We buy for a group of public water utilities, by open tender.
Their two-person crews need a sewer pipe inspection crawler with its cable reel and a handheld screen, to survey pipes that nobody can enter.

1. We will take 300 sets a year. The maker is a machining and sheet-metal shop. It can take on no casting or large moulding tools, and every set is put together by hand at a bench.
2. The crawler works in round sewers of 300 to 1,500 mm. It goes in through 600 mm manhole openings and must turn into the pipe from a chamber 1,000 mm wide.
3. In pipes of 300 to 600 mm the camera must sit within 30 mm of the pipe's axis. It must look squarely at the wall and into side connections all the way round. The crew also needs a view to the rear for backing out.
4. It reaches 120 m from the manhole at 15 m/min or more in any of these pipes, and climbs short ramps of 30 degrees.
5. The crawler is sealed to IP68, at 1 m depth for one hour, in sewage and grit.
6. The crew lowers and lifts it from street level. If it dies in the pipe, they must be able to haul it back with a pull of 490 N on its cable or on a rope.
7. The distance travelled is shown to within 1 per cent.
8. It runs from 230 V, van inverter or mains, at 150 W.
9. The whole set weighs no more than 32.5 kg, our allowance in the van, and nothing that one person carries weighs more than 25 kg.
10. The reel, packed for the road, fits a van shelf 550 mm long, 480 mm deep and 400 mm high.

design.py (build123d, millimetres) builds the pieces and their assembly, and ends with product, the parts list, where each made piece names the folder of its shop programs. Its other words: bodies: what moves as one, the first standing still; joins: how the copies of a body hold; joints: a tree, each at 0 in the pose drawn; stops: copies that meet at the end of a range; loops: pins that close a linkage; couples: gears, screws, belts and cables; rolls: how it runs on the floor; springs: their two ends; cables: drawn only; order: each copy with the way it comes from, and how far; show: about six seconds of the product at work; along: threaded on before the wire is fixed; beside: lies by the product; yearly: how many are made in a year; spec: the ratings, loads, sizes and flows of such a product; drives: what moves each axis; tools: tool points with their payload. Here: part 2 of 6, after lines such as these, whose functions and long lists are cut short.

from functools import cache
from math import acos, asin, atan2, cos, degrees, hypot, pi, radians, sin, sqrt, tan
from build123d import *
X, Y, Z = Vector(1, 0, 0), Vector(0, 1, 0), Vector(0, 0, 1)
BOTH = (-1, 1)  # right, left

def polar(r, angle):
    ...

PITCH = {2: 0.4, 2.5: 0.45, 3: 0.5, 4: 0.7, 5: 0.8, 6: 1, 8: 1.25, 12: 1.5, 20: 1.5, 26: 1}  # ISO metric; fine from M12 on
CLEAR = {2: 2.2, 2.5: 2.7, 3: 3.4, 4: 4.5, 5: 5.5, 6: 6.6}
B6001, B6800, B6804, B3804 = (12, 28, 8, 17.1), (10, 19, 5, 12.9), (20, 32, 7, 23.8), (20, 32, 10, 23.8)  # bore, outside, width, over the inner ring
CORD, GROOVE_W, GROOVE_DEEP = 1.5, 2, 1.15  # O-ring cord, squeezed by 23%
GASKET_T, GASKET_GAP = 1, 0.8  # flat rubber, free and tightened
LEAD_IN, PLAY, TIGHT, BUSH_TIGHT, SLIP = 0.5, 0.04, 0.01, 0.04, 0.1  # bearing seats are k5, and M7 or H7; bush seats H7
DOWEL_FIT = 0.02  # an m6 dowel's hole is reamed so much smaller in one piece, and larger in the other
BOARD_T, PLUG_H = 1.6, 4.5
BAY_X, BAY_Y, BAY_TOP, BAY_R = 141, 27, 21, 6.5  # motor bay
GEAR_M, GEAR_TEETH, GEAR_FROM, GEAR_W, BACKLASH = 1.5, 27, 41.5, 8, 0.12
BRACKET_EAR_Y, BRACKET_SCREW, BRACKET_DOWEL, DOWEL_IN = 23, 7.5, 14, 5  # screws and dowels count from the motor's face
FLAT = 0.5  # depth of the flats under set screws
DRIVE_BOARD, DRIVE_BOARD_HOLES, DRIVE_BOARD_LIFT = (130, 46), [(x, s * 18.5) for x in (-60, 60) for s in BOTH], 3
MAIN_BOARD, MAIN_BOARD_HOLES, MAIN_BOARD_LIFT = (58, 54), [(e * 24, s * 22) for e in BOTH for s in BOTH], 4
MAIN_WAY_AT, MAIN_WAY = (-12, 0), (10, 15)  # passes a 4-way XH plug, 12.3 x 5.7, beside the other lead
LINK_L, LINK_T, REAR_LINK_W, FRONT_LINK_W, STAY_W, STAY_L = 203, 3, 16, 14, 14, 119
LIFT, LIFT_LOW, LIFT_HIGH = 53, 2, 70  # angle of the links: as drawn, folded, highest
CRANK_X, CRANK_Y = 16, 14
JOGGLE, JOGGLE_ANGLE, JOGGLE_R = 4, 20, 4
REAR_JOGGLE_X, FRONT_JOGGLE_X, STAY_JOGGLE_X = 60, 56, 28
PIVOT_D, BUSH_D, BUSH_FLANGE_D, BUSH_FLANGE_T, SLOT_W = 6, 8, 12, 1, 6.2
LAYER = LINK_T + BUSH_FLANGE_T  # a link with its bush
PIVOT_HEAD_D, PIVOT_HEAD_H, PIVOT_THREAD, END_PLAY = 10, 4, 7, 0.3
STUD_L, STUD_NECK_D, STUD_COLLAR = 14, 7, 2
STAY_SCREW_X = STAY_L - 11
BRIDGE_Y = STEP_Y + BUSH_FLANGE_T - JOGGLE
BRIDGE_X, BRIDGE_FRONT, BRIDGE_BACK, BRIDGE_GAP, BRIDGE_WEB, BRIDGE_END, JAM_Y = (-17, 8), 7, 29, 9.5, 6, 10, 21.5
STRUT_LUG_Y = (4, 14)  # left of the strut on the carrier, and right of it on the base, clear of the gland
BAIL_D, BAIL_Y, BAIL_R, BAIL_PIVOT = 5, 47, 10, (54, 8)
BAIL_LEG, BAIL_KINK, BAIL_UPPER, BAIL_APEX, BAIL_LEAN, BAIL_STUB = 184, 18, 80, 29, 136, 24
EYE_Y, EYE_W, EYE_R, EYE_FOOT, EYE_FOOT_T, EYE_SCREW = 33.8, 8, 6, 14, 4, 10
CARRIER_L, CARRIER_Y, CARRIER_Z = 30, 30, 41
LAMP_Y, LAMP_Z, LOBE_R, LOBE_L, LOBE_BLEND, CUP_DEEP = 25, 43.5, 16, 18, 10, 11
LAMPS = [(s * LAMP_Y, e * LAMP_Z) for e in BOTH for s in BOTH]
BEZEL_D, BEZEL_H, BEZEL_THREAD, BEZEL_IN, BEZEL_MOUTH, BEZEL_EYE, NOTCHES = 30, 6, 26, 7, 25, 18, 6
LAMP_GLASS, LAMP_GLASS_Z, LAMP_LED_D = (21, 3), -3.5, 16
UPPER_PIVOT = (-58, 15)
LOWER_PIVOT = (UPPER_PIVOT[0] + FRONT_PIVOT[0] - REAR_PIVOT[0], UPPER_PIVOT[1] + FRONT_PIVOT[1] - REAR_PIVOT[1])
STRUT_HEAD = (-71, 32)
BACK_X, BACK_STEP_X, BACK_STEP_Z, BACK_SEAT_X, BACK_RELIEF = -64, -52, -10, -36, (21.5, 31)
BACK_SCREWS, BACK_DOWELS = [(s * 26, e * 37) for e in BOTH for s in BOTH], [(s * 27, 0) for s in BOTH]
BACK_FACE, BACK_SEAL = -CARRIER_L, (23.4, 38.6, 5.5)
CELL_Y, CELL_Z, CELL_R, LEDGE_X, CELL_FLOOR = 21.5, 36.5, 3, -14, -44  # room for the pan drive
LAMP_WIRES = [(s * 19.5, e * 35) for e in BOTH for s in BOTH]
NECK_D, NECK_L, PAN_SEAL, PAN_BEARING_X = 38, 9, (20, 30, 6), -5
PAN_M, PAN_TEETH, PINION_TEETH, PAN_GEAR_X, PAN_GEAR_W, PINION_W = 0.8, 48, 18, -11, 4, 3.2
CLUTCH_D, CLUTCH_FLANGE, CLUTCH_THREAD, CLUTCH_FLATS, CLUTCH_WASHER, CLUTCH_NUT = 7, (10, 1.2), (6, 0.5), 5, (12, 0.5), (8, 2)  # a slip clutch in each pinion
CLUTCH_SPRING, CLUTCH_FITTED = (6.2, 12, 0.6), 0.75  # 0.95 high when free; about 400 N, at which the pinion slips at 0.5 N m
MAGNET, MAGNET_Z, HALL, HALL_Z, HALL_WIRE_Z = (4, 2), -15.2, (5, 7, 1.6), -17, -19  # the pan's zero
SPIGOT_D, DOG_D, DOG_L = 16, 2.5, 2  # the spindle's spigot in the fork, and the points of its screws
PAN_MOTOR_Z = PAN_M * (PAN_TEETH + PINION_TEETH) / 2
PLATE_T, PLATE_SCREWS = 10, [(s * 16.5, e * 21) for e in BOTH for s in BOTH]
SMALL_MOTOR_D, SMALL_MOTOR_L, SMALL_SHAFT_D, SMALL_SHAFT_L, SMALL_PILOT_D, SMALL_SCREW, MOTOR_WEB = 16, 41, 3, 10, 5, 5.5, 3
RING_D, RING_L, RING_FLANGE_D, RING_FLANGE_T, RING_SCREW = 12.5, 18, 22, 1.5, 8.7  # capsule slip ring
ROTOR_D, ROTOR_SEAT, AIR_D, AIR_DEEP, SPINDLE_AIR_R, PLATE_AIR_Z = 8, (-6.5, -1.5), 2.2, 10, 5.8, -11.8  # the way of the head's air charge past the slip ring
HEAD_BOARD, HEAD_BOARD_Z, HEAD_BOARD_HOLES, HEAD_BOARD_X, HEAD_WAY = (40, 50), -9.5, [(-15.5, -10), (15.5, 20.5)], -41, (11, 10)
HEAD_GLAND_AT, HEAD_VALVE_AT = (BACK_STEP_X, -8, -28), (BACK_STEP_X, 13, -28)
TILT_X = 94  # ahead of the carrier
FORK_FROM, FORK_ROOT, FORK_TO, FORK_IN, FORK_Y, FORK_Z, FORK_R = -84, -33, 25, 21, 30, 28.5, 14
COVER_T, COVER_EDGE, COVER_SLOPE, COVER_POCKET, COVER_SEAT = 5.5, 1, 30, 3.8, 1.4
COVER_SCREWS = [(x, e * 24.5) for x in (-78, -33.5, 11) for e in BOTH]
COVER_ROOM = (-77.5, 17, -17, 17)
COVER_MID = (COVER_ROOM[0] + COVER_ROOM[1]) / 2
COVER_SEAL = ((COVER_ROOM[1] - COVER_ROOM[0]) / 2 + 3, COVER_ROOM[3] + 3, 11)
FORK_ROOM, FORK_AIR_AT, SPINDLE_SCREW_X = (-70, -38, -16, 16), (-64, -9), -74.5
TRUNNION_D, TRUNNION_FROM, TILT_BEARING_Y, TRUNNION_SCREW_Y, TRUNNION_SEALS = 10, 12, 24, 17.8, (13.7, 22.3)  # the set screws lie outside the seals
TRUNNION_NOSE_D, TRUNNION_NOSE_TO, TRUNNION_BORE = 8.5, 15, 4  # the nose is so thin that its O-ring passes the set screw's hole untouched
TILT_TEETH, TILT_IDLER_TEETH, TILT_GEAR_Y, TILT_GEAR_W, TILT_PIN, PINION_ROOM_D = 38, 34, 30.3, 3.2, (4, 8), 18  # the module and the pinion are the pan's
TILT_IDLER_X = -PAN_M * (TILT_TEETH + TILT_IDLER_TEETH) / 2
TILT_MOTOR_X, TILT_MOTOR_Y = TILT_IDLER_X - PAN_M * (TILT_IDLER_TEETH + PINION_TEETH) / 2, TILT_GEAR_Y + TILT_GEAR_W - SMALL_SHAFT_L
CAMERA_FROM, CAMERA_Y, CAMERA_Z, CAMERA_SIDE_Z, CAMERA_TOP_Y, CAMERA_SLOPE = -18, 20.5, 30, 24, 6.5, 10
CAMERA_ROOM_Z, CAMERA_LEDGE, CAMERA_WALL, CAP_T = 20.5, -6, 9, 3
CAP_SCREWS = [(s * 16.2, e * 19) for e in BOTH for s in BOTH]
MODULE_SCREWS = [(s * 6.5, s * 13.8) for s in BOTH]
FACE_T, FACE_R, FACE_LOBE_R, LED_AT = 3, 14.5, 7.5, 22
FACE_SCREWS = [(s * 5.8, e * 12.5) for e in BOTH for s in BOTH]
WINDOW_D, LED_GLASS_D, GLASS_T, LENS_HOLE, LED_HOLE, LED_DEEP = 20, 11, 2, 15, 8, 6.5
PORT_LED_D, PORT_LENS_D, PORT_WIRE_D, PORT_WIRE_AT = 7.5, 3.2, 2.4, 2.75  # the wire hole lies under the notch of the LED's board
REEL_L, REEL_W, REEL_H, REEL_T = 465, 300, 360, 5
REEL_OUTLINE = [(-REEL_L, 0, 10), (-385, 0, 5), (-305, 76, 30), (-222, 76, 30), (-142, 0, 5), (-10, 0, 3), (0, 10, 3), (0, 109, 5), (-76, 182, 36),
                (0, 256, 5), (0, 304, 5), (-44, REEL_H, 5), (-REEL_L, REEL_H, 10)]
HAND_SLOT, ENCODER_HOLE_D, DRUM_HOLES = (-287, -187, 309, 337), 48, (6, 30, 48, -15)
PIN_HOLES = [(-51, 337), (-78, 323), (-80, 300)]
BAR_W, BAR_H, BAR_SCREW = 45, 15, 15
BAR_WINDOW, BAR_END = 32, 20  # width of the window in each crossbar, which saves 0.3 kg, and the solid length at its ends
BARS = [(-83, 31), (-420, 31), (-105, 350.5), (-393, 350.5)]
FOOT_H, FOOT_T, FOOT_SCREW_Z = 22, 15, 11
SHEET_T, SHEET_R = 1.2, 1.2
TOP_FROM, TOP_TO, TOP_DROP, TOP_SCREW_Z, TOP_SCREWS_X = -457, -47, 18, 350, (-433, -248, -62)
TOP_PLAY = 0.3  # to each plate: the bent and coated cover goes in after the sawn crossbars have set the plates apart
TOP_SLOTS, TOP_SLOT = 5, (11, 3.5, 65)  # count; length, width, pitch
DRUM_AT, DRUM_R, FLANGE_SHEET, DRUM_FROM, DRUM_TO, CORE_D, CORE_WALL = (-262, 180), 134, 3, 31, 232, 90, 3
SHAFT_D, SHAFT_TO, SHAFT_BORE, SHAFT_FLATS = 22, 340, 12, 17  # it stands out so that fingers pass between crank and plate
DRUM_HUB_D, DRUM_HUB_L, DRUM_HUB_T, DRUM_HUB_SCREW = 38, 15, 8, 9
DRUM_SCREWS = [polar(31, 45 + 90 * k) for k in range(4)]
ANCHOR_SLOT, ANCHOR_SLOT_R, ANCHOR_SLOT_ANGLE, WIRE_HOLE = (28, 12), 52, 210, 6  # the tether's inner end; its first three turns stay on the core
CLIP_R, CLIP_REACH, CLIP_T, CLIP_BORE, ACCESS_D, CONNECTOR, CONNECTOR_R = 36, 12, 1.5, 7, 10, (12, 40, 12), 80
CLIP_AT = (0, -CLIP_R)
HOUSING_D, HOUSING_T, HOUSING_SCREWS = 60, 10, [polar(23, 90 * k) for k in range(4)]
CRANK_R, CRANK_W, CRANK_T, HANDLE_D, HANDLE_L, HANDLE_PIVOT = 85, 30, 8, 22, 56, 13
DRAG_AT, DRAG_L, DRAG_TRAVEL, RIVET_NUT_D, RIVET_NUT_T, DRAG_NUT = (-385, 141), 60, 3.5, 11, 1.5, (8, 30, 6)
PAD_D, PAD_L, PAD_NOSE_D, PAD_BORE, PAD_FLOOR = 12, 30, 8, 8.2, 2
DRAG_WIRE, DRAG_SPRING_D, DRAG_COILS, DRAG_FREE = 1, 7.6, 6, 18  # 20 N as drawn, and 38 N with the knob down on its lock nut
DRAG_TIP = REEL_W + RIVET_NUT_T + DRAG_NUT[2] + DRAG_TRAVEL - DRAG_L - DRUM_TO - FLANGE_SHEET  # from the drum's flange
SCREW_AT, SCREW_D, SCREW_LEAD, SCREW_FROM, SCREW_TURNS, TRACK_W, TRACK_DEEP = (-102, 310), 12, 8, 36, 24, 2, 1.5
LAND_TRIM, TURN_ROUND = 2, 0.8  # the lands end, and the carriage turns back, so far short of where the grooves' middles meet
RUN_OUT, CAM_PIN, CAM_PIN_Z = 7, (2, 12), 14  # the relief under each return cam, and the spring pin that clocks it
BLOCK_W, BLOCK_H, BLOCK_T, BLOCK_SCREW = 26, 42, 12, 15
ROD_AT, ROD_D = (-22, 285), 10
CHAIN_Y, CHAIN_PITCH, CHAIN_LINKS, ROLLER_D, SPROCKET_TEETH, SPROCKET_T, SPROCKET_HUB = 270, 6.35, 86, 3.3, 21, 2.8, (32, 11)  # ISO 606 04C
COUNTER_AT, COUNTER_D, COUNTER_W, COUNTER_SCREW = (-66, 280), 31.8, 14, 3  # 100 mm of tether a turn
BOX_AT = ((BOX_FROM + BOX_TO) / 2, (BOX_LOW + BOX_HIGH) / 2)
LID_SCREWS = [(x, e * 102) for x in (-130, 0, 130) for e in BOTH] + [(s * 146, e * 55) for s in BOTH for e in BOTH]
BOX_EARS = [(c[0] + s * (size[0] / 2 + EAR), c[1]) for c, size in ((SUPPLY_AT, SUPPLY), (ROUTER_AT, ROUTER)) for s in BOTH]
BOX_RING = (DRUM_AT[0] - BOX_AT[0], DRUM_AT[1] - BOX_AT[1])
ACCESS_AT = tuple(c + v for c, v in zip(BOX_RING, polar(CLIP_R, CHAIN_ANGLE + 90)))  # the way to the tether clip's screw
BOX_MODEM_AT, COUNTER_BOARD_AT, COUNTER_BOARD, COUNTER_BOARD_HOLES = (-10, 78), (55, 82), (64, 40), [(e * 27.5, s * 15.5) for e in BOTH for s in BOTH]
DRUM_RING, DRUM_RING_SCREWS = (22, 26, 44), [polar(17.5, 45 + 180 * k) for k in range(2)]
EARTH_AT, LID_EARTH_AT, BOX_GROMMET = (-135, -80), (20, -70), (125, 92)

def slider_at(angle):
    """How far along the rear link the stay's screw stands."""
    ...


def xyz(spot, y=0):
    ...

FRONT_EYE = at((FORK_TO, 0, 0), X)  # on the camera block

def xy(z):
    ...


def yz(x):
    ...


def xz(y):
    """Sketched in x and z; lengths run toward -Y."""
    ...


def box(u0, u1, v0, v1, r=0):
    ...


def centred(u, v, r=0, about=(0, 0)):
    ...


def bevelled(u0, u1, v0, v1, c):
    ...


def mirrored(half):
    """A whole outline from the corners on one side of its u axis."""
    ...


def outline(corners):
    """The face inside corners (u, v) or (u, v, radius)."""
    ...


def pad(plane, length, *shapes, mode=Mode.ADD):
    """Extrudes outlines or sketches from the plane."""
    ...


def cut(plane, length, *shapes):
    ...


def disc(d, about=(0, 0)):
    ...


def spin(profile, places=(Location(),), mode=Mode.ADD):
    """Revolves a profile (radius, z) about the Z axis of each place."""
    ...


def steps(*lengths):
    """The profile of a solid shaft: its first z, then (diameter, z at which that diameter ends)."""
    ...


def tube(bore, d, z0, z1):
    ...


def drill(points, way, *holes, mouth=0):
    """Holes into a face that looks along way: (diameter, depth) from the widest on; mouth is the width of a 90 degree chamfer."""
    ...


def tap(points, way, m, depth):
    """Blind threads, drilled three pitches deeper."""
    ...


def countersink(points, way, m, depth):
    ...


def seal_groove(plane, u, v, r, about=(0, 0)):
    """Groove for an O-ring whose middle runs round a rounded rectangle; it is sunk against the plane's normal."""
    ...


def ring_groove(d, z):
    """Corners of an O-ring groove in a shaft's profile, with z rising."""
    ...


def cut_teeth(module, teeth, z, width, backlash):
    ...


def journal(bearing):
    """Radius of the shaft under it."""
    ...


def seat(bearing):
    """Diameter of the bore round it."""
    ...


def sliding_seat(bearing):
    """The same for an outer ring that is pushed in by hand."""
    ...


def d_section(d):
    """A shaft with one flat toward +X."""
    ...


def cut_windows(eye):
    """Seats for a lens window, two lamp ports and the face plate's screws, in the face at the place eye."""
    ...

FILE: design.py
def joggle(x, length):
    """The edge view of a link: it steps inward by JOGGLE, from x on."""
    run, lean = JOGGLE / tan(radians(JOGGLE_ANGLE)), LINK_T * tan(radians(JOGGLE_ANGLE / 2))
    return [(-20, 0), (x, 0, JOGGLE_R), (x + run, -JOGGLE, JOGGLE_R + LINK_T), (length + 20, -JOGGLE), (length + 20, LINK_T - JOGGLE),
            (x + run + lean, LINK_T - JOGGLE, JOGGLE_R), (x + lean, LINK_T, JOGGLE_R + LINK_T), (-20, LINK_T)]


def flat_bar(shape, joggle_x, length):
    pad(xz(30), 60, joggle(joggle_x, length))
    pad(xy(-JOGGLE), JOGGLE + LINK_T, shape, mode=Mode.INTERSECT)


def make_rear_link():
    """The slot's ends stop the lift."""
    with BuildPart() as link:
        flat_bar(box(-REAR_LINK_W / 2, LINK_L + REAR_LINK_W / 2, -REAR_LINK_W / 2, REAR_LINK_W / 2, REAR_LINK_W / 2), REAR_JOGGLE_X, LINK_L)
        cut(xy(-JOGGLE), LINK_T, box(slider_at(LIFT_HIGH) - PIVOT_D / 2, slider_at(LIFT_LOW) + PIVOT_D / 2, -SLOT_W / 2, SLOT_W / 2, SLOT_W / 2))
        drill([(0, 0, LINK_T), (LINK_L, 0, LINK_T - JOGGLE)], Z, (BUSH_D, LINK_T))
    return link.part


def make_front_link_right():
    """Cranked, to clear the base and the lower lamps."""
    with BuildSketch() as shape:
        with BuildLine() as middle:
            FilletPolyline((0, 0), (CRANK_X, CRANK_Y), (LINK_L - CRANK_X, CRANK_Y), (LINK_L, 0), radius=FRONT_LINK_W / 2 + 4)
        SlotArc(middle.wire(), FRONT_LINK_W)
    with BuildPart() as link:
        flat_bar(shape.sketch, FRONT_JOGGLE_X, LINK_L)
        drill([(0, 0, LINK_T), (LINK_L, 0, LINK_T - JOGGLE)], Z, (BUSH_D, LINK_T))
    return link.part


def make_front_link_left():
    right = make_front_link_right()
    with BuildPart() as link:
        mirror(right, Plane.XZ)
    return link.part


def make_stay():
    with BuildPart() as stay:
        flat_bar(box(-STAY_W / 2, STAY_L + STAY_W / 2, -STAY_W / 2, STAY_W / 2, STAY_W / 2), STAY_JOGGLE_X, STAY_L)
        drill([(0, 0, LINK_T)], Z, (BUSH_D, LINK_T))
        drill([(STAY_L, 0, LINK_T - JOGGLE)], Z, (SLOT_W, LINK_T))
        countersink([(STAY_SCREW_X, 0, LINK_T - JOGGLE)], Z, 3, LINK_T)
    return stay.part


def make_bridge():
    """Joins the stays, astride the strut. X along the stays, Y to the rear, Z along the clamp screws."""
    with BuildPart() as bridge:
        pad(xy(-BRIDGE_Y), 2 * BRIDGE_Y, box(*BRIDGE_X, -BRIDGE_FRONT, BRIDGE_BACK, 6))
        cut(yz(BRIDGE_X[0]), BRIDGE_X[1] - BRIDGE_X[0], box(-BRIDGE_BACK, BRIDGE_BACK - BRIDGE_WEB, -BRIDGE_GAP, BRIDGE_GAP, 6.5))
        for s in BOTH:
            cut(yz(BRIDGE_X[0]), BRIDGE_X[1] - BRIDGE_X[0], [(BRIDGE_END, s * BRIDGE_Y), (BRIDGE_END, s * (BRIDGE_GAP + BRIDGE_WEB + 1), 3.5), (BRIDGE_BACK, s * (BRIDGE_GAP + 3)), (BRIDGE_BACK, s * BRIDGE_Y)])
            tap([(0, 0, s * BRIDGE_Y)], Z * s, 6, 12)
            tap([(STAY_SCREW_X - STAY_L, 0, s * BRIDGE_Y)], Z * s, 3, 8)
        drill([(0, BRIDGE_END, JAM_Y)], Y, (4, BRIDGE_END))
    return bridge.part


def pivot_profile(layers, head):
    """A shoulder screw, M4; z = 0 where its shoulder seats. head: the corners from the outer edge of its underside on."""
    top, r, root = layers * LAYER + END_PLAY, (PIVOT_D - PLAY) / 2, 1.5
    return [(0, -PIVOT_THREAD), (root, -PIVOT_THREAD), (2, LEAD_IN - PIVOT_THREAD), (2, -1.5), (root, -1.5), (root, 0), (r, 0), (r, top), *((u, top + z) for u, z in head)]


HEAD_R = PIVOT_HEAD_D / 2
SCREW_HEAD = [(HEAD_R, 0), (HEAD_R, PIVOT_HEAD_H - LEAD_IN), (HEAD_R - LEAD_IN, PIVOT_HEAD_H), (0, PIVOT_HEAD_H)]
STUD_HEAD = [(HEAD_R, 0), (HEAD_R, STUD_COLLAR), (STUD_NECK_D / 2, STUD_COLLAR), (STUD_NECK_D / 2, STUD_L - STUD_COLLAR), (HEAD_R, STUD_L - STUD_COLLAR),
             (HEAD_R, STUD_L - LEAD_IN), (HEAD_R - LEAD_IN, STUD_L), (0, STUD_L)]
PIVOT_PROFILE, LONG_PIVOT_PROFILE, STUD_PROFILE = pivot_profile(1, SCREW_HEAD), pivot_profile(2, SCREW_HEAD), pivot_profile(1, STUD_HEAD)


def slotted(profile):
    with BuildPart() as screw:
        spin(profile)
        cut(xy(profile[-1][1]), -1.5, centred(PIVOT_HEAD_D, 0.75))
    return screw.part


def make_pivot_screw():
    return slotted(PIVOT_PROFILE)


def make_long_pivot_screw():
    return slotted(LONG_PIVOT_PROFILE)


def make_rest_stud():
    """The rear links' lower pivot; the bail lies on its neck."""
    return slotted(STUD_PROFILE)


def bail_corners():
    """The bail's middle line from its right end; X along the legs, Y along the pivots, Z toward the kink."""
    x, z = polar(1, BAIL_KINK)
    upper = lambda run, y: Vector(BAIL_LEG + run * x, y, run * z)
    right = [Vector(0, BAIL_STUB - BAIL_Y, 0), Vector(0, -BAIL_Y, 0), upper(0, -BAIL_Y), upper(BAIL_UPPER, -BAIL_Y)]
    return [*right, upper(BAIL_UPPER + BAIL_APEX, 0), *(Vector(p.X, -p.Y, p.Z) for p in reversed(right))]


def make_bail():
    """Hard-drawn wire with threaded ends. The hook that lowers the crawler takes it at the apex, and a rope on the tow eye holds the tail up."""
    corners, edges = bail_corners(), []
    end = corners[0]
    for before, p, after in zip(corners, corners[1:], corners[2:]):
        a, b = (before - p).normalized(), (after - p).normalized()
        back = BAIL_R / tan(radians(a.get_angle(b)) / 2)
        edges += [Edge.make_line(end, p + a * back), Edge.make_tangent_arc(p + a * back, -a, end := p + b * back)]
    with BuildPart() as bail:
        with BuildSketch(Plane(corners[0], z_dir=-Y)):
            Circle(BAIL_D / 2)
        sweep(path=Wire(edges + [Edge.make_line(end, corners[-1])]))
    return bail.part


def make_bail_eye():
    with BuildPart() as eye:
        pad(xy(0), EYE_FOOT_T, centred(EYE_FOOT, EYE_W / 2, 2))
        pad(xz(EYE_W / 2), EYE_W, [(-EYE_R, 0), (EYE_R, 0), (EYE_R, BAIL_PIVOT[1] + EYE_R, EYE_R), (-EYE_R, BAIL_PIVOT[1] + EYE_R, EYE_R)])
        drill([(0, EYE_W / 2, BAIL_PIVOT[1])], Y, (BAIL_D + 0.2, EYE_W))
        drill([(e * EYE_SCREW, 0, EYE_FOOT_T) for e in BOTH], Z, (CLEAR[3], EYE_FOOT_T))
    return eye.part


# ---- Carrier, lamps and pan drive
PAN_TIP_R, PINION_TIP_R = PAN_M * (PAN_TEETH / 2 + 1), PAN_M * (PINION_TEETH / 2 + 1)


def make_carrier():
    """Holds the four lamps and the pan spindle's front bearing."""
    with BuildSketch() as front:
        Rectangle(2 * CARRIER_Y, 2 * CARRIER_Z)
        with Locations(*LAMPS):
            Circle(LOBE_R)
        fillet([v for v in front.vertices() if abs(abs(v.X) - CARRIER_Y) < 0.01], LOBE_BLEND * 0.65)
        for e in BOTH:  # a valley between each pair of lamps
            rise = sqrt((LOBE_R + LOBE_BLEND) ** 2 - LAMP_Y ** 2)
            add(outline([(-LAMP_Y, e * LAMP_Z), (0, e * (LAMP_Z + rise)), (LAMP_Y, e * LAMP_Z), (0, 0)]) - disc(2 * LOBE_BLEND, (0, e * (LAMP_Z + rise))))
    with BuildPart() as carrier:
        pad(yz(0), -LOBE_L, front.sketch)
        pad(yz(-LOBE_L), LOBE_L - CARRIER_L, bevelled(-CARRIER_Y, CARRIER_Y, -CARRIER_Z, CARRIER_Z, 1))
        pad(yz(0), NECK_L, disc(NECK_D))
        cut(yz(-CARRIER_L), CARRIER_L + LEDGE_X, centred(CELL_Y, CELL_Z, CELL_R))
        cut(yz(LEDGE_X), PAN_BEARING_X - LEDGE_X - 0.5, disc(2 * PAN_TIP_R + 2), disc(2 * PINION_TIP_R + 3, (0, PAN_MOTOR_Z)))
        drill([(PAN_BEARING_X - 0.5, 0, 0)], -X, (seat(B6804), B6804[2] + 0.5), (26, NECK_L - PAN_BEARING_X), mouth=LEAD_IN)
        drill([(NECK_L, 0, 0)], X, PAN_SEAL[1:], mouth=LEAD_IN)
        drill([(0, *p) for p in LAMPS], X, (BEZEL_THREAD + 0.8, GROOVE_W), (BEZEL_THREAD, BEZEL_IN + 1.5), (BEZEL_THREAD - PITCH[26], CUP_DEEP), mouth=0.4)
        drill([(LEDGE_X, *p) for p in LAMP_WIRES], -X, (2, -LEDGE_X - CUP_DEEP))
        tap([(LEDGE_X, *p) for p in PLATE_SCREWS], -X, 3, 7)
        tap([(BACK_FACE, *p) for p in BACK_SCREWS], -X, 3, 7)
        drill([(BACK_FACE, *p) for p in BACK_DOWELS], -X, (3 - DOWEL_FIT, DOWEL_IN))
        seal_groove(Plane((BACK_FACE, 0, 0), Y, -X), *BACK_SEAL)
        for s in BOTH:
            tap([xyz(LOWER_PIVOT, s * CARRIER_Y)], Y * s, 4, PIVOT_THREAD + 1.2)
    return carrier.part

def make_carrier_back():
    """Covers the pan motor and the head board; takes the rear links, the strut, the lead and the head's test valve. It seats on the carrier metal to metal, on two dowels."""
    with BuildPart() as back:
        pad(yz(BACK_FACE), BACK_X - BACK_FACE, bevelled(-CARRIER_Y, CARRIER_Y, -CARRIER_Z, CARRIER_Z, 1))
        cut(xz(CARRIER_Y), 2 * CARRIER_Y, [(BACK_X, BACK_STEP_Z), (BACK_STEP_X, BACK_STEP_Z, 3.5), (BACK_STEP_X, -CARRIER_Z), (BACK_X, -CARRIER_Z)])
        y, z = BACK_RELIEF
        cut(yz(BACK_X), BACK_SEAT_X - BACK_X, *([(s * y, z, 4.5), (s * CARRIER_Y, z), (s * CARRIER_Y, CARRIER_Z), (s * y, CARRIER_Z)] for s in BOTH))
        x, z = STRUT_HEAD
        pad(xz(STRUT_LUG_Y[1]), STRUT_LUG_Y[1] - STRUT_LUG_Y[0], [(BACK_X, z - 6), (BACK_X, z + 6), (x - 6, z + 6, 6), (x - 6, z - 6, 6)])
        drill([xyz(STRUT_HEAD, STRUT_LUG_Y[1])], Y, (4, STRUT_LUG_Y[1] - STRUT_LUG_Y[0]))
        cut(yz(BACK_FACE), CELL_FLOOR - BACK_FACE, box(-CELL_Y, CELL_Y, -CELL_Z, PAN_MOTOR_Z, CELL_R))
        cut(yz(BACK_FACE), BACK_X + 3 - BACK_FACE, box(-10, 10, 0, CELL_Z, 10))
        posts = [(y, HEAD_BOARD_Z + z) for y, z in HEAD_BOARD_HOLES]
        pad(yz(CELL_FLOOR), HEAD_BOARD_X - CELL_FLOOR, *(box(y - 3.5 * y / abs(y), CELL_Y * y / abs(y), z - 3.5, z + 3.5) for y, z in posts))
        tap([(HEAD_BOARD_X, *p) for p in posts], X, 2.5, 5.5)
        drill([(BACK_STEP_X, *p) for p in BACK_SCREWS if p[1] < 0], -X, (6, BACK_SEAT_X - BACK_STEP_X))
        drill([(BACK_SEAT_X, *p) for p in BACK_SCREWS], -X, (CLEAR[3], BACK_FACE - BACK_SEAT_X))
        drill([(BACK_FACE, *p) for p in BACK_DOWELS], X, (3 + DOWEL_FIT, DOWEL_IN))
        drill([HEAD_GLAND_AT], -X, (12, CELL_FLOOR - BACK_STEP_X))
        drill([HEAD_VALVE_AT], -X, (8, CELL_FLOOR - BACK_STEP_X))
        for s in BOTH:
            tap([xyz(UPPER_PIVOT, s * CARRIER_Y)], Y * s, 4, PIVOT_THREAD + 1.2)
    return back.part


def seat_small_motor(point, way, across):
    """Pilot hole and countersinks for a 16 mm gearmotor, in the face that looks away from it."""
    drill([point], way, (SMALL_PILOT_D + 0.1, MOTOR_WEB))
    countersink([Vector(point) + across * (s * SMALL_SCREW) for s in BOTH], way, 2, MOTOR_WEB)


def make_bearing_plate():
    """: the spindle's rear bearing, the pan motor and the slip ring. Z forward, from the face on the carrier's ledge; Y up."""
    with BuildPart() as plate:
        half = [(CELL_Y - PLAY, -26, 4), (CELL_Y - PLAY, 26, 3), (11, CELL_Z - 0.5, 3)]
        pad(xy(0), -PLATE_T, half + [(-u, *rest) for u, *rest in reversed(half)])
        drill([(0, 0, 0)], Z, (seat(B6804), B6804[2]), (26, B6804[2] + 0.5), (RING_D + 0.1, PLATE_T), mouth=LEAD_IN)
        drill([(0, PAN_MOTOR_Z, -PLATE_T)], -Z, (SMALL_MOTOR_D + 0.5, PLATE_T - MOTOR_WEB))
        seat_small_motor((0, PAN_MOTOR_Z, 0), Z, X)
        drill([(s * RING_SCREW, 0, -PLATE_T) for s in BOTH], -Z, (2, PLATE_T - B6804[2]))
        drill([(0, HALL_WIRE_Z, 0)], Z, (2.2, PLATE_T))
        drill([(0, PLATE_AIR_Z, 0)], Z, (AIR_D, PLATE_T))
        drill([(*p, -PLATE_T) for p in PLATE_SCREWS], -Z, (6, 4), (CLEAR[3], PLATE_T))
    return plate.part


SPINDLE_R, SPINDLE_FROM, SPINDLE_SHOULDER, SPINDLE_TO = (B6804[0] - PLAY) / 2, LEDGE_X - B6804[2], TILT_X + FORK_FROM, TILT_X + FORK_ROOM[0]
SPIGOT_R, SPINDLE_SEAL_X = (SPIGOT_D - PLAY) / 2, SPINDLE_SHOULDER + 3
SPINDLE_PROFILE = [(7, SPINDLE_FROM), (SPINDLE_R - LEAD_IN, SPINDLE_FROM), (SPINDLE_R, SPINDLE_FROM + LEAD_IN), (SPINDLE_R, LEDGE_X), (11.5, LEDGE_X), (11.5, PAN_GEAR_X), (PAN_TIP_R, PAN_GEAR_X),
                   (PAN_TIP_R, PAN_GEAR_X + PAN_GEAR_W), (11.5, PAN_GEAR_X + PAN_GEAR_W), (11.5, PAN_BEARING_X), (journal(B6804), PAN_BEARING_X), (journal(B6804), 2.5), (SPINDLE_R, 3),
                   (SPINDLE_R, SPINDLE_SHOULDER - LEAD_IN), (SPINDLE_R - LEAD_IN, SPINDLE_SHOULDER), (SPIGOT_R, SPINDLE_SHOULDER), *ring_groove(2 * SPIGOT_R, SPINDLE_SEAL_X),
                   (SPIGOT_R, SPINDLE_TO - LEAD_IN), (SPIGOT_R - LEAD_IN, SPINDLE_TO), (5, SPINDLE_TO), (5, ROTOR_SEAT[1]), (ROTOR_D / 2, ROTOR_SEAT[1]), (ROTOR_D / 2, ROTOR_SEAT[0]), (7, ROTOR_SEAT[0])]


def make_pan_spindle():
    """: hollow, with the pan gear cut on it and a hard land for the seal. The fork seats on its shoulder, and two dog points enter its spigot.
    The rear bearing comes in its plate, where no tube reaches its inner ring, so its journal is a bonded slip fit.
    Two air holes pass the seat of the slip ring's rotor, so that carrier, fork and camera are one room."""
    with BuildPart() as spindle:
        spin(SPINDLE_PROFILE)
        cut_teeth(PAN_M, PAN_TEETH, PAN_GEAR_X, PAN_GEAR_W, BACKLASH / 2)
        drill([(s * SPINDLE_AIR_R, 0, ROTOR_SEAT[0]) for s in BOTH], -Z, (AIR_D, AIR_DEEP))
        drill([(0, MAGNET_Z, PAN_GEAR_X)], -Z, (MAGNET[0] + SLIP, MAGNET[1]))
        drill([(SPIGOT_R, 0, TILT_X + SPINDLE_SCREW_X)], X, (DOG_D + SLIP, 2 * SPIGOT_R))
    return spindle.part


CLUTCH_FACE, CLUTCH_SEAT, CLUTCH_SHOULDER = PINION_W - CLUTCH_FLANGE[1], -CLUTCH_WASHER[1] - CLUTCH_FITTED, 2 * SLIP  # z counts from the pinion's face toward the shaft's end
CLUTCH_FROM, RECESS_R = CLUTCH_SEAT - CLUTCH_NUT[1], CLUTCH_FLANGE[0] / 2 + 0.25
PINION_PROFILE = [(CLUTCH_D / 2, 0), (PINION_TIP_R, 0), (PINION_TIP_R, PINION_W), (RECESS_R, PINION_W), (RECESS_R, CLUTCH_FACE), (CLUTCH_D / 2 + 0.3, CLUTCH_FACE), (CLUTCH_D / 2, CLUTCH_FACE - 0.3)]
CLUTCH_PROFILE = steps(CLUTCH_FROM, (CLUTCH_THREAD[0], CLUTCH_SHOULDER), (CLUTCH_D - PLAY, CLUTCH_FACE), (CLUTCH_FLANGE[0], PINION_W))


def make_pan_pinion():
    """; the tilt motor has the same. Only friction, on the clutch's flange and washer, drives it."""
    with BuildPart() as pinion:
        spin(PINION_PROFILE)
        cut_teeth(PAN_M, PINION_TEETH, 0, PINION_W, BACKLASH / 2)
    return pinion.part


def make_clutch_hub():
    """: it sits on the gearbox's flat. Its nut is set on the bench with a torque gauge, just over what the driver's current limit gives, and locked."""
    with BuildPart() as hub:
        spin(CLUTCH_PROFILE)
        cut(xy(CLUTCH_FROM), CLUTCH_SHOULDER - CLUTCH_FROM, *(box(s * (CLUTCH_FLATS - SLIP) / 2, s * CLUTCH_D, -CLUTCH_D, CLUTCH_D) for s in BOTH))
        cut(xy(CLUTCH_FROM), PINION_W - CLUTCH_FROM, d_section(SMALL_SHAFT_D + 0.05))
    return hub.part


def make_clutch_washer():
    """: it turns with the hub's flats, so that a slipping pinion doesn't work on spring and nut."""
    with BuildPart() as washer:
        pad(xy(0), CLUTCH_WASHER[1], disc(CLUTCH_WASHER[0]))
        cut(xy(0), CLUTCH_WASHER[1], disc(CLUTCH_THREAD[0] + 2 * SLIP) & outline(centred((CLUTCH_FLATS + SLIP) / 2, CLUTCH_D)))
    return washer.part


GLASS_R, BEZEL_LIP = LAMP_GLASS[0] / 2, LAMP_GLASS_Z + LAMP_GLASS[1] + GROOVE_DEEP
BEZEL_PROFILE = [(GLASS_R + 0.05 + LEAD_IN, -BEZEL_IN), (BEZEL_THREAD / 2 - 0.7, -BEZEL_IN), (BEZEL_THREAD / 2, 0.7 - BEZEL_IN), (BEZEL_THREAD / 2, -2), (BEZEL_THREAD / 2 - 0.8, -2), (BEZEL_THREAD / 2 - 0.8, 0),
                 (BEZEL_D / 2, 0), (BEZEL_D / 2, BEZEL_H - 1), (BEZEL_D / 2 - 1, BEZEL_H), (BEZEL_MOUTH / 2, BEZEL_H), (BEZEL_EYE / 2, 2.5), (BEZEL_EYE / 2, BEZEL_LIP), (GLASS_R + 0.05, BEZEL_LIP),
                 (GLASS_R + 0.05, LEAD_IN - BEZEL_IN)]
REFLECTOR_R, REFLECTOR_H, REFLECTOR_FOOT, REFLECTOR_EYE = (BEZEL_THREAD - PITCH[26]) / 2 - SLIP, CUP_DEEP + LAMP_GLASS_Z, 2.5, 14
REFLECTOR_PROFILE = [(REFLECTOR_R - 1, 0), (REFLECTOR_R, 0), (REFLECTOR_R, REFLECTOR_FOOT + 1), (GLASS_R - SLIP, REFLECTOR_FOOT + 1), (GLASS_R - SLIP, REFLECTOR_H), (BEZEL_EYE / 2, REFLECTOR_H),
                     (REFLECTOR_EYE / 2, REFLECTOR_FOOT), (REFLECTOR_R - 1, REFLECTOR_FOOT)]


def make_lamp_reflector():
    """: it stands on the cup's floor, over the LED's board and leads, and backs the glass against the water's pressure."""
    with BuildPart() as reflector:
        spin(REFLECTOR_PROFILE)
    return reflector.part


def make_lamp_bezel():
    """Screws into the carrier, M26 x 1, and its lip presses an O-ring on the glass; the notches take a pin spanner."""
    with BuildPart() as bezel:
        spin(BEZEL_PROFILE)
        drill([(*polar(BEZEL_MOUTH / 2, 360 * k / NOTCHES), BEZEL_H) for k in range(NOTCHES)], Z, (2, 2))
    return bezel.part


# ---- Fork, tilt drive and camera
FORK_SIDE = mirrored([(FORK_FROM, FORK_Z), (FORK_TO, FORK_Z, FORK_R)])


def make_fork():
    with BuildPart() as fork:
        pad(xz(FORK_Y), 2 * FORK_Y, FORK_SIDE)
        cut(xy(-FORK_Z), 2 * FORK_Z, mirrored([(FORK_ROOT, FORK_IN), (FORK_TO, FORK_IN)]))
        cut(xz(FORK_Y), FORK_Y + TILT_MOTOR_Y, box(*FORK_ROOM, BAY_R))
        drill([(TILT_MOTOR_X, -FORK_Y, 0)], -Y, (PINION_ROOM_D, FORK_Y - TILT_MOTOR_Y - MOTOR_WEB))
        seat_small_motor((TILT_MOTOR_X, -TILT_MOTOR_Y - MOTOR_WEB, 0), -Y, Z)
        drill([xyz(FORK_AIR_AT, -FORK_Y)], -Y, (AIR_D, FORK_Y - TILT_MOTOR_Y))  # air to the gears' room
        drill([(TILT_IDLER_X, -FORK_Y, 0)], -Y, (TILT_PIN[0] - DOWEL_FIT, DOWEL_IN + 0.5))
        drill([(FORK_FROM, 0, 0)], -X, (SPIGOT_D, FORK_ROOM[0] - FORK_FROM), mouth=LEAD_IN)
        for s in BOTH:
            deep = FORK_Y - TILT_BEARING_Y
            drill([(0, s * FORK_Y, 0)], Y * s, (sliding_seat(B6800), deep), (14, deep + 0.4), mouth=LEAD_IN)
            drill([(0, s * (TILT_BEARING_Y - 0.4), 0)], Y * s, (TRUNNION_D + SLIP, TILT_BEARING_Y - FORK_IN), mouth=0.4)
            drill([(SPINDLE_SCREW_X, s * FORK_Y, 0)], Y * s, (CLEAR[4], 12), (4, FORK_Y - SPIGOT_R + 1))
            tap([(x, s * FORK_Y, z) for x, z in COVER_SCREWS], Y * s, 2.5, 5.5)
    return fork.part


def make_fork_cover():
    """Z outward. The right one hides the tilt gears and keeps their idler on its pin, the left one hides the camera's wires."""
    run = (COVER_T - COVER_EDGE) / tan(radians(COVER_SLOPE))
    with BuildPart() as cover:
        pad(xy(0), COVER_T, FORK_SIDE)
        top = cover.faces().sort_by(Axis.Z)[-1]
        chamfer(top.edges().sort_by(Axis.X)[1:], run, COVER_T - COVER_EDGE, reference=top)
        cut(xy(0), COVER_POCKET, box(*COVER_ROOM, 8))
        seal_groove(Plane((COVER_MID, 0, 0), X, -Z), *COVER_SEAL)
        drill([(*p, COVER_T) for p in COVER_SCREWS], Z, (5, COVER_T - COVER_SEAT), (CLEAR[2.5], COVER_T))
    return cover.part


def trunnion_profile(bore, head):
    r, nose, shoulder = (TRUNNION_D - PLAY) / 2, (TRUNNION_NOSE_D - PLAY) / 2, TILT_BEARING_Y + B6800[2]
    return [(bore / 2, TRUNNION_FROM), (nose - 0.3, TRUNNION_FROM), (nose, TRUNNION_FROM + 0.3), *ring_groove(2 * nose, TRUNNION_SEALS[0]), (nose, TRUNNION_NOSE_TO + SLIP), (r, TRUNNION_NOSE_TO + SLIP + r - nose),
            *ring_groove(2 * r, TRUNNION_SEALS[1]), (r, TILT_BEARING_Y), (journal(B6800), TILT_BEARING_Y + LEAD_IN), (journal(B6800), shoulder), (TRUNNION_D / 2 + 1.3, shoulder), *head, (bore / 2, head[-1][1])]


TILT_TIP_R = PAN_M * (TILT_TEETH / 2 + 1)
DRIVE_TRUNNION_PROFILE = trunnion_profile(0, [(TRUNNION_D / 2 + 1.3, TILT_GEAR_Y), (TILT_TIP_R, TILT_GEAR_Y), (TILT_TIP_R, TILT_GEAR_Y + TILT_GEAR_W)])
WIRE_TRUNNION_PROFILE = trunnion_profile(TRUNNION_BORE, [(TRUNNION_D / 2 + 1.3, FORK_Y)])
TILT_IDLER_PROFILE = tube(TILT_PIN[0] + SLIP, PAN_M * (TILT_IDLER_TEETH + 2), 0, TILT_GEAR_W)


def cut_trunnion_flat():
    cut(xy(TRUNNION_SCREW_Y - 1.75), 3.5, box(-TRUNNION_D, TRUNNION_D, -TRUNNION_D, FLAT - TRUNNION_D / 2))


def make_drive_trunnion():
    """: the camera's right pivot, with the tilt gear cut on it."""
    with BuildPart() as trunnion:
        spin(DRIVE_TRUNNION_PROFILE)
        cut_trunnion_flat()
        cut_teeth(PAN_M, TILT_TEETH, TILT_GEAR_Y, TILT_GEAR_W, BACKLASH / 2)
    return trunnion.part


def make_wire_trunnion():
    """: the camera's left pivot, bored for its wires."""
    with BuildPart() as trunnion:
        spin(WIRE_TRUNNION_PROFILE)
        cut_trunnion_flat()
    return trunnion.part


def make_tilt_idler():
    with BuildPart() as idler:
        spin(TILT_IDLER_PROFILE)
        cut_teeth(PAN_M, TILT_IDLER_TEETH, 0, TILT_GEAR_W, BACKLASH / 2)
    return idler.part


def make_camera_block():
    shoulder = CAMERA_TOP_Y + 1.3 * (CAMERA_Z - CAMERA_SIDE_Z)
    quarter = [(CAMERA_TOP_Y, CAMERA_Z, 3), (shoulder, CAMERA_SIDE_Z, 6.5), (CAMERA_Y, CAMERA_SIDE_Z, 2)]
    with BuildPart() as block:
        pad(yz(CAMERA_FROM), FORK_TO - CAMERA_FROM, mirrored([(-u, *rest) for u, *rest in reversed(quarter)] + quarter))
        pad(xz(CAMERA_Y), 2 * CAMERA_Y, mirrored([(CAMERA_FROM, CAMERA_SIDE_Z), (CAMERA_FROM + CAMERA_SLOPE, CAMERA_Z), (FORK_TO, CAMERA_Z)]), mode=Mode.INTERSECT)
        cut(yz(CAMERA_FROM), CAMERA_LEDGE - CAMERA_FROM, centred(TRUNNION_FROM, CAMERA_ROOM_Z, 3.5))
        cut(yz(CAMERA_LEDGE), FORK_TO - CAMERA_WALL - CAMERA_LEDGE, centred(TRUNNION_FROM, 10.5, 4.5))
        drill(cut_windows(FRONT_EYE), X, (PORT_WIRE_D, FORK_TO - CAMERA_LEDGE))
        for s in BOTH:
            step = (TRUNNION_D - TRUNNION_NOSE_D) / 2  # all of it is the lead-in of the nose's O-ring
            drill([(0, s * CAMERA_Y, 0)], Y * s, (TRUNNION_D, CAMERA_Y - TRUNNION_NOSE_TO - step), mouth=LEAD_IN)
            drill([(0, s * (TRUNNION_NOSE_TO + step), 0)], Y * s, (TRUNNION_NOSE_D, TRUNNION_NOSE_TO + step - TRUNNION_FROM + 2), mouth=step)
        drill([(0, s * TRUNNION_SCREW_Y, -CAMERA_Z) for s in BOTH], -Z, (CLEAR[3], CAMERA_Z - 14), (3, CAMERA_Z))
        tap([(CAMERA_FROM, *p) for p in CAP_SCREWS], -X, 2.5, 5.5)
        tap([(CAMERA_LEDGE, *p) for p in MODULE_SCREWS], -X, 2, 4.5)
    return block.part


CAP_OUTLINE = centred(CAMERA_Y - 0.5, CAMERA_SIDE_Z - 0.5, 2)


def make_camera_cap():
    """. Z outward."""
    with BuildPart() as cap:
        pad(xy(0), CAP_T, CAP_OUTLINE)
        countersink([(*p, CAP_T) for p in CAP_SCREWS], Z, 2.5, CAP_T)
    return cap.part


def make_camera_gasket():
    with BuildPart() as sheet:
        pad(xy(0), GASKET_T, CAP_OUTLINE)
        cut(xy(0), GASKET_T, centred(TRUNNION_FROM, CAMERA_ROOM_Z, 3.5), *(disc(CLEAR[2.5], p) for p in CAP_SCREWS))
    return sheet.part


def make_face_plate():
    """Presses the lens window and two lamp glasses on their O-rings; the rear camera has the same."""
    with BuildSketch() as shape:
        Circle(FACE_R)
        SlotCenterToCenter(2 * LED_AT, 2 * FACE_LOBE_R, rotation=90)
        fillet([v for v in shape.vertices() if abs(abs(v.X) - FACE_LOBE_R) < 0.01 and abs(v.Y) < FACE_R], 14)
    with BuildPart() as plate:
        pad(xy(0), FACE_T, shape.sketch)
        drill([(0, 0, FACE_T)], Z, (LENS_HOLE + 0.5, FACE_T), mouth=2)
        drill([(0, e * LED_AT, FACE_T) for e in BOTH], Z, (LED_HOLE, FACE_T), mouth=1.7)
        countersink([(*p, FACE_T) for p in FACE_SCREWS], Z, 2, FACE_T)
    return plate.part


# ---- Circuit boards
def board(size, holes, d, *ways):
    with BuildPart() as bare:
        pad(xy(0), BOARD_T, centred(size[0] / 2, size[1] / 2, 4))
        cut(xy(0), BOARD_T, *(disc(d, p) for p in holes), *ways)
    return bare.part


def make_main_board():
    return board(MAIN_BOARD, MAIN_BOARD_HOLES, 3.2, centred(MAIN_WAY[0] / 2, MAIN_WAY[1] / 2, 2, MAIN_WAY_AT))


def make_drive_board():
    return board(DRIVE_BOARD, DRIVE_BOARD_HOLES, 2.7)


def make_head_board():
    """The notch over the gland is open to the edge, and wider than the lead's 8-way SH plug."""
    width, depth = HEAD_WAY
    return board(HEAD_BOARD, HEAD_BOARD_HOLES, 2.7, centred(width / 2, depth, 2, (HEAD_GLAND_AT[1], -HEAD_BOARD[1] / 2)))


def make_counter_board():
    return board(COUNTER_BOARD, COUNTER_BOARD_HOLES, 3.2)


# ---- Reel frame
def about(centre, spots):
    return [(centre[0] + u, centre[1] + v) for u, v in spots]


BAR_SCREWS = [(x + e * BAR_SCREW, z) for x, z in BARS for e in BOTH]
FOOT_SCREWS = [(x, FOOT_SCREW_Z) for x, z in BARS[:2]]
BLOCK_SCREWS = about(SCREW_AT, [(0, e * BLOCK_SCREW) for e in BOTH])
FRAME_SCREWS = BAR_SCREWS + FOOT_SCREWS + BLOCK_SCREWS + [ROD_AT]  # M5
PLATE_M4 = [(x, TOP_SCREW_Z) for x in TOP_SCREWS_X] + about(DRUM_AT, HOUSING_SCREWS)
FREE_POST = LID_SCREWS[2]  # stands in the arch between the feet, and takes a nut
UNIT_SCREWS = BOX_EARS + about(BOX_RING, DRUM_RING_SCREWS)
BOX_FLOOR_SCREWS = LID_SCREWS + UNIT_SCREWS + about(COUNTER_BOARD_AT, COUNTER_BOARD_HOLES)  # M3, through the box's floor into the plate


def side_plate(outer, way):
    """What both plates have; outer is the z of the face that looks along way."""
    pad(xy(0), REEL_T, REEL_OUTLINE)
    cut(xy(0), REEL_T, box(*HAND_SLOT, 13), disc(SHAFT_D + 4, DRUM_AT))
    countersink([(*p, outer) for p in FRAME_SCREWS], way, 5, REEL_T)
    countersink([(*p, outer) for p in PLATE_M4], way, 4, REEL_T)


def make_box_plate():
    with BuildPart() as plate:
        side_plate(REEL_T, Z)
        drill([(*p, REEL_T) for p in PIN_HOLES], Z, (2.5, REEL_T))
        drill([(*p, REEL_T) for p in about(BOX_AT, [p for p in BOX_FLOOR_SCREWS if p != FREE_POST])], Z, (3, REEL_T))
        cut(xy(0), REEL_T, *(disc(d, p) for d, p in zip((12, 8, ACCESS_D + 3), about(BOX_AT, [EARTH_AT, BOX_GROMMET, ACCESS_AT]))))
    return plate.part


def make_crank_plate():
    count, d, r, first = DRUM_HOLES
    with BuildPart() as plate:
        side_plate(0, -Z)
        cut(xy(0), REEL_T, disc(ENCODER_HOLE_D, COUNTER_AT), *(disc(d, p) for p in about(DRUM_AT, [polar(r, first + 360 * k / count) for k in range(count)])))
        drill([(*DRAG_AT, REEL_T)], Z, (RIVET_NUT_D, REEL_T))
    return plate.part


INSIDE_W = REEL_W - 2 * REEL_T


def make_crossbar():
    with BuildPart() as bar:
        pad(xy(0), INSIDE_W, centred(BAR_W / 2, BAR_H / 2))
        cut(xz(BAR_H / 2), BAR_H, box(-BAR_WINDOW / 2, BAR_WINDOW / 2, BAR_END, INSIDE_W - BAR_END, 6))
        for z, way in ((0, -Z), (INSIDE_W, Z)):
            tap([(e * BAR_SCREW, 0, z) for e in BOTH], way, 5, 12.5)
    return bar.part


def make_foot_block():
    """Under each end of the lower crossbars. Z inward from the plate, Y up from its screw."""
    top = BARS[0][1] - BAR_H / 2 - FOOT_SCREW_Z
    with BuildPart() as block:
        pad(xz(top), FOOT_H, [(-BAR_W / 2, 0), (BAR_W / 2, 0), (BAR_W / 2, FOOT_T, 4), (-BAR_W / 2, FOOT_T, 4)])
        drill([(0, 0, 0)], -Z, (5, FOOT_T))
    return block.part


def flange(edge, out, width, height, ears=0):
    """A wall bent up (+Z) from a sheet that lies on z = 0: edge is the middle of its outer face, in plan. Ears widen it above the bend."""
    r = SHEET_R + SHEET_T
    frame = Plane(Vector(*edge) + Z.cross(out) * (width / 2), out, -Z.cross(out))
    pad(frame, width, [(-r, 0), (0, 0, r), (0, height), (-SHEET_T, height), (-SHEET_T, SHEET_T, SHEET_R), (-r, SHEET_T)])
    if ears:
        pad(Plane(Vector(*edge), Z.cross(out), out), -SHEET_T, box(-width / 2 - ears, width / 2 + ears, r + SHEET_T, height))


def make_top_cover():
    """Built upside down, about the middle of its top face."""
    u, v, r = (TOP_TO - TOP_FROM) / 2, INSIDE_W / 2 - TOP_PLAY, SHEET_R + SHEET_T
    mid = (TOP_FROM + TOP_TO) / 2
    ends = [TOP_FROM + r + 2, *(x + e * (BAR_W / 2 + 1) for x, z in sorted(BARS[2:]) for e in BOTH), TOP_TO - r - 2]
    length, width, pitch = TOP_SLOT
    with BuildPart() as cover:
        pad(xy(0), SHEET_T, centred(u - r, v - r))
        for s in BOTH:
            flange((s * u, 0), X * s, 2 * (v - r), TOP_DROP, r - 0.3)
            for a, b in zip(ends[::2], ends[1::2]):
                flange(((a + b) / 2 - mid, s * v), Y * s, b - a, TOP_DROP)
            drill([(x - mid, s * v, REEL_H - TOP_SCREW_Z) for x in TOP_SCREWS_X], Y * s, (5.4, SHEET_T))  # clinch nuts M4
        slots = [(k - TOP_SLOTS // 2) * pitch for k in range(TOP_SLOTS)]  # the encoder's lead is tied to the three open ones
        cut(yz(u), -SHEET_T, *(centred(length / 2, width / 2, width / 2, (y, TOP_DROP / 2)) for y in slots))
        cut(yz(u), -SHEET_T, *(box(y + 1.5, y + 3, TOP_DROP / 2, TOP_DROP) for y in slots[2:]))
    return cover.part


# ---- Drum; z of its turned pieces counts from the box-side plate's outer face
def anchor_slot(more=0):
    length, width = (size / 2 + more for size in ANCHOR_SLOT)
    return Rot(0, 0, ANCHOR_SLOT_ANGLE) * outline(centred(width, length, width, (ANCHOR_SLOT_R, 0)))

def make_drum_flange():
    """The tether's inner end passes aslant through the slot, to its clip and its connector on the outer face."""
    with BuildPart() as sheet:
        pad(xy(0), FLANGE_SHEET, disc(2 * DRUM_R))
        cut(xy(0), FLANGE_SHEET, disc(DRUM_HUB_D + 0.3), anchor_slot(), *(disc(CLEAR[4], p) for p in [*DRUM_SCREWS, CLIP_AT]))
    return sheet.part


def make_drum_core():
    with BuildPart() as core:
        spin(tube(CORE_D - 2 * CORE_WALL, CORE_D, 0, DRUM_TO - DRUM_FROM))
    return core.part


HUB_PLUG_R = CORE_D / 2 - CORE_WALL - 0.15
DRUM_HUB_PROFILE = [(SHAFT_D / 2 + PLAY, -DRUM_HUB_T), (HUB_PLUG_R - 1, -DRUM_HUB_T), (HUB_PLUG_R, 1 - DRUM_HUB_T), (HUB_PLUG_R, 0), (DRUM_HUB_D / 2, 0), (DRUM_HUB_D / 2, DRUM_HUB_L - LEAD_IN),
                    (DRUM_HUB_D / 2 - LEAD_IN, DRUM_HUB_L), (SHAFT_D / 2 + PLAY + LEAD_IN, DRUM_HUB_L), (SHAFT_D / 2 + PLAY, DRUM_HUB_L - LEAD_IN)]


def make_drum_hub():
    """. Z outward from the flange's inner face."""
    with BuildPart() as hub:
        spin(DRUM_HUB_PROFILE)
        drill([(*p, 0) for p in [*DRUM_SCREWS, CLIP_AT]], Z, (4, DRUM_HUB_T))
        drill([(DRUM_HUB_D / 2, 0, DRUM_HUB_SCREW)], X, (6, DRUM_HUB_D / 2))
        drill([(-DRUM_HUB_D / 2, 0, DRUM_HUB_SCREW)], -X, (WIRE_HOLE, DRUM_HUB_D / 2))
    return hub.part


SHAFT_SEAT, JOURNAL_R = REEL_T + B6804[2], journal(B6804)
SPROCKET_SCREW = SPROCKET_T / 2 + SPROCKET_HUB[1] / 2
SHAFT_PROFILE = [(SHAFT_BORE / 2, REEL_T), (JOURNAL_R - LEAD_IN, REEL_T), (JOURNAL_R, REEL_T + LEAD_IN), (JOURNAL_R, SHAFT_SEAT), (SHAFT_D / 2, SHAFT_SEAT), (SHAFT_D / 2, REEL_W - SHAFT_SEAT),
                 (JOURNAL_R, REEL_W - SHAFT_SEAT), (JOURNAL_R, REEL_W - REEL_T), (JOURNAL_R - PLAY, REEL_W - REEL_T + 1), (JOURNAL_R - PLAY, SHAFT_TO - 1),
                 (JOURNAL_R - LEAD_IN, SHAFT_TO - LEAD_IN), (0, SHAFT_TO - LEAD_IN), (0, DRUM_FROM), (SHAFT_BORE / 2, DRUM_FROM)]
SHAFT_SCREWS = (DRUM_FROM - DRUM_HUB_SCREW, DRUM_TO + DRUM_HUB_SCREW, CHAIN_Y + SPROCKET_SCREW)


def make_drum_shaft():
    """: bored for the wires from the slip ring, with flats for three set screws and two for the crank."""
    with BuildPart() as shaft:
        spin(SHAFT_PROFILE)
        cut(yz(SHAFT_D / 2), -FLAT, *(centred(6, 4.5, 0, (0, z)) for z in SHAFT_SCREWS))
        drill([(-SHAFT_D / 2, 0, SHAFT_SCREWS[0])], -X, (WIRE_HOLE, SHAFT_D / 2))
        cut(xy(SHAFT_TO - CRANK_T), CRANK_T, *(box(s * (SHAFT_FLATS - PLAY) / 2, s * SHAFT_D, -SHAFT_D, SHAFT_D) for s in BOTH))
        tap([(0, 0, SHAFT_TO - LEAD_IN)], Z, 5, 11.5)
    return shaft.part


HOUSING_PROFILE = [(B6804[1] / 2 + LEAD_IN, 0), (HOUSING_D / 2, 0), (HOUSING_D / 2, HOUSING_T - 1), (HOUSING_D / 2 - 1, HOUSING_T), (13, HOUSING_T), (13, B6804[2]), (seat(B6804) / 2, B6804[2]), (seat(B6804) / 2, LEAD_IN)]


def make_drum_housing():
    """. Z inward from the plate."""
    with BuildPart() as housing:
        spin(HOUSING_PROFILE)
        drill([(*p, 0) for p in HOUSING_SCREWS], -Z, (4, HOUSING_T))
    return housing.part


def make_crank():
    with BuildPart() as crank:
        pad(xy(0), CRANK_T, box(-CRANK_W / 2, CRANK_R + CRANK_W / 2, -CRANK_W / 2, CRANK_W / 2, CRANK_W / 2))
        cut(xy(0), CRANK_T, disc(B6804[0] + 0.1) & outline(centred(SHAFT_FLATS / 2, SHAFT_D)))
        drill([(CRANK_R, 0, CRANK_T)], Z, (6, CRANK_T))
    return crank.part


PAD_PROFILE = [(0, 0), (PAD_NOSE_D / 2, 0), (PAD_D / 2, PAD_D - PAD_NOSE_D), (PAD_D / 2, PAD_L), (PAD_BORE / 2, PAD_L), (PAD_BORE / 2, PAD_FLOOR), (0, PAD_FLOOR)]


def make_drag_pad():
    """: a cup that slides on the drag screw's end, with the spring inside. Z outward from the drum's flange."""
    with BuildPart() as cup:
        spin(PAD_PROFILE)
    return cup.part


def make_drag_spring():
    with BuildPart() as spring:
        spin(tube(DRAG_SPRING_D - 2 * DRAG_WIRE, DRAG_SPRING_D, 0, DRAG_TIP - PAD_FLOOR))
    return spring.part


# ---- Level wind
def make_screw_block():
    """Z inward from the plate."""
    with BuildPart() as block:
        pad(xy(0), BLOCK_T, centred(BLOCK_W / 2, BLOCK_H / 2, 3))
        drill([(0, 0, BLOCK_T)], Z, (seat(B6800), B6800[2]), (14, BLOCK_T), mouth=LEAD_IN)
        drill([(0, e * BLOCK_SCREW, BLOCK_T) for e in BOTH], Z, (5, BLOCK_T))
    return block.part


SCREW_SEAT, SCREW_TO, PIN_R = REEL_T + BLOCK_T, SCREW_FROM + SCREW_TURNS * SCREW_LEAD, journal(B6800)
TRACK_R, CAM_FACES = SCREW_D / 2 - TRACK_DEEP, (SCREW_FROM + LAND_TRIM, SCREW_TO - LAND_TRIM)
CAM_PINS = [z + s * CAM_PIN_Z for s, z in zip(BOTH, CAM_FACES)]
SCREW_PROFILE = [(0, SCREW_SEAT - B6800[2]), (PIN_R - LEAD_IN, SCREW_SEAT - B6800[2]), (PIN_R, SCREW_SEAT - B6800[2] + LEAD_IN),
                 (PIN_R, CAM_FACES[0] - RUN_OUT), (TRACK_R, CAM_FACES[0] - RUN_OUT), (TRACK_R, CAM_FACES[1] + RUN_OUT), (PIN_R, CAM_FACES[1] + RUN_OUT),
                 (PIN_R, REEL_W - SCREW_SEAT + B6800[2] - LEAD_IN), (PIN_R - LEAD_IN, REEL_W - SCREW_SEAT + B6800[2]), (0, REEL_W - SCREW_SEAT + B6800[2])]


def ridge(left):
    """Most of one turn of what a right-hand or left-hand groove leaves standing, about +X."""
    section = outline(box(TRACK_R - 0.6 - 0.2 * left, SCREW_D / 2 + 0.6 + 0.2 * left, TRACK_W / 2, SCREW_LEAD - TRACK_W / 2))
    turn = Solid.sweep(Plane.XZ * section, Wire([Edge.make_helix(SCREW_LEAD, 0.9 * SCREW_LEAD, TRACK_R, lefthand=left)]), is_frenet=True)
    return Pos(0, 0, -0.95 * SCREW_LEAD) * Rot(0, 0, 162 if left else -162) * turn


def screw_core():
    with BuildPart() as core:
        spin(SCREW_PROFILE, [Rot(0, 0, 90)])
        cut(yz(PIN_R), -FLAT, centred(6, 4.5, 0, (0, SHAFT_SCREWS[2])))
        drill([(SCREW_D / 2, 0, z) for z in CAM_PINS], X, (CAM_PIN[0], SCREW_D))
    return core.part


def make_traverse_screw():
    """A right-hand and a left-hand groove leave diamond lands; at each end they meet on +X, where the last land has lost its tip, so that the pawl has room to swing."""
    with BuildPart() as land:
        spin(tube(2 * TRACK_R - 0.6, SCREW_D, -SCREW_LEAD, SCREW_LEAD), [Rot(0, 0, 180)])
        for left in (False, True):
            add(ridge(left), mode=Mode.INTERSECT)
    lands = [Pos(0, 0, SCREW_FROM + k * SCREW_LEAD / 2) * Rot(0, 0, 180 * (k + 1)) * land.part.solid() for k in range(2 * SCREW_TURNS + 1)]
    between = Solid.make_cylinder(SCREW_D, CAM_FACES[1] - CAM_FACES[0], xy(CAM_FACES[0]))
    lands[0], lands[-1] = ((end & between).solid() for end in (lands[0], lands[-1]))
    core = screw_core().solid()
    with BuildPart() as screw:
        add(core.fuse(*lands), clean=False)
    return screw.part


CAM_RISE = LAND_TRIM + TRACK_W / 2
CAM_PROFILES = [tube(B6800[0] + SLIP, SCREW_D, 0, length) for length in (CAM_FACES[0] - SCREW_SEAT, REEL_W - SCREW_SEAT - CAM_FACES[1])]
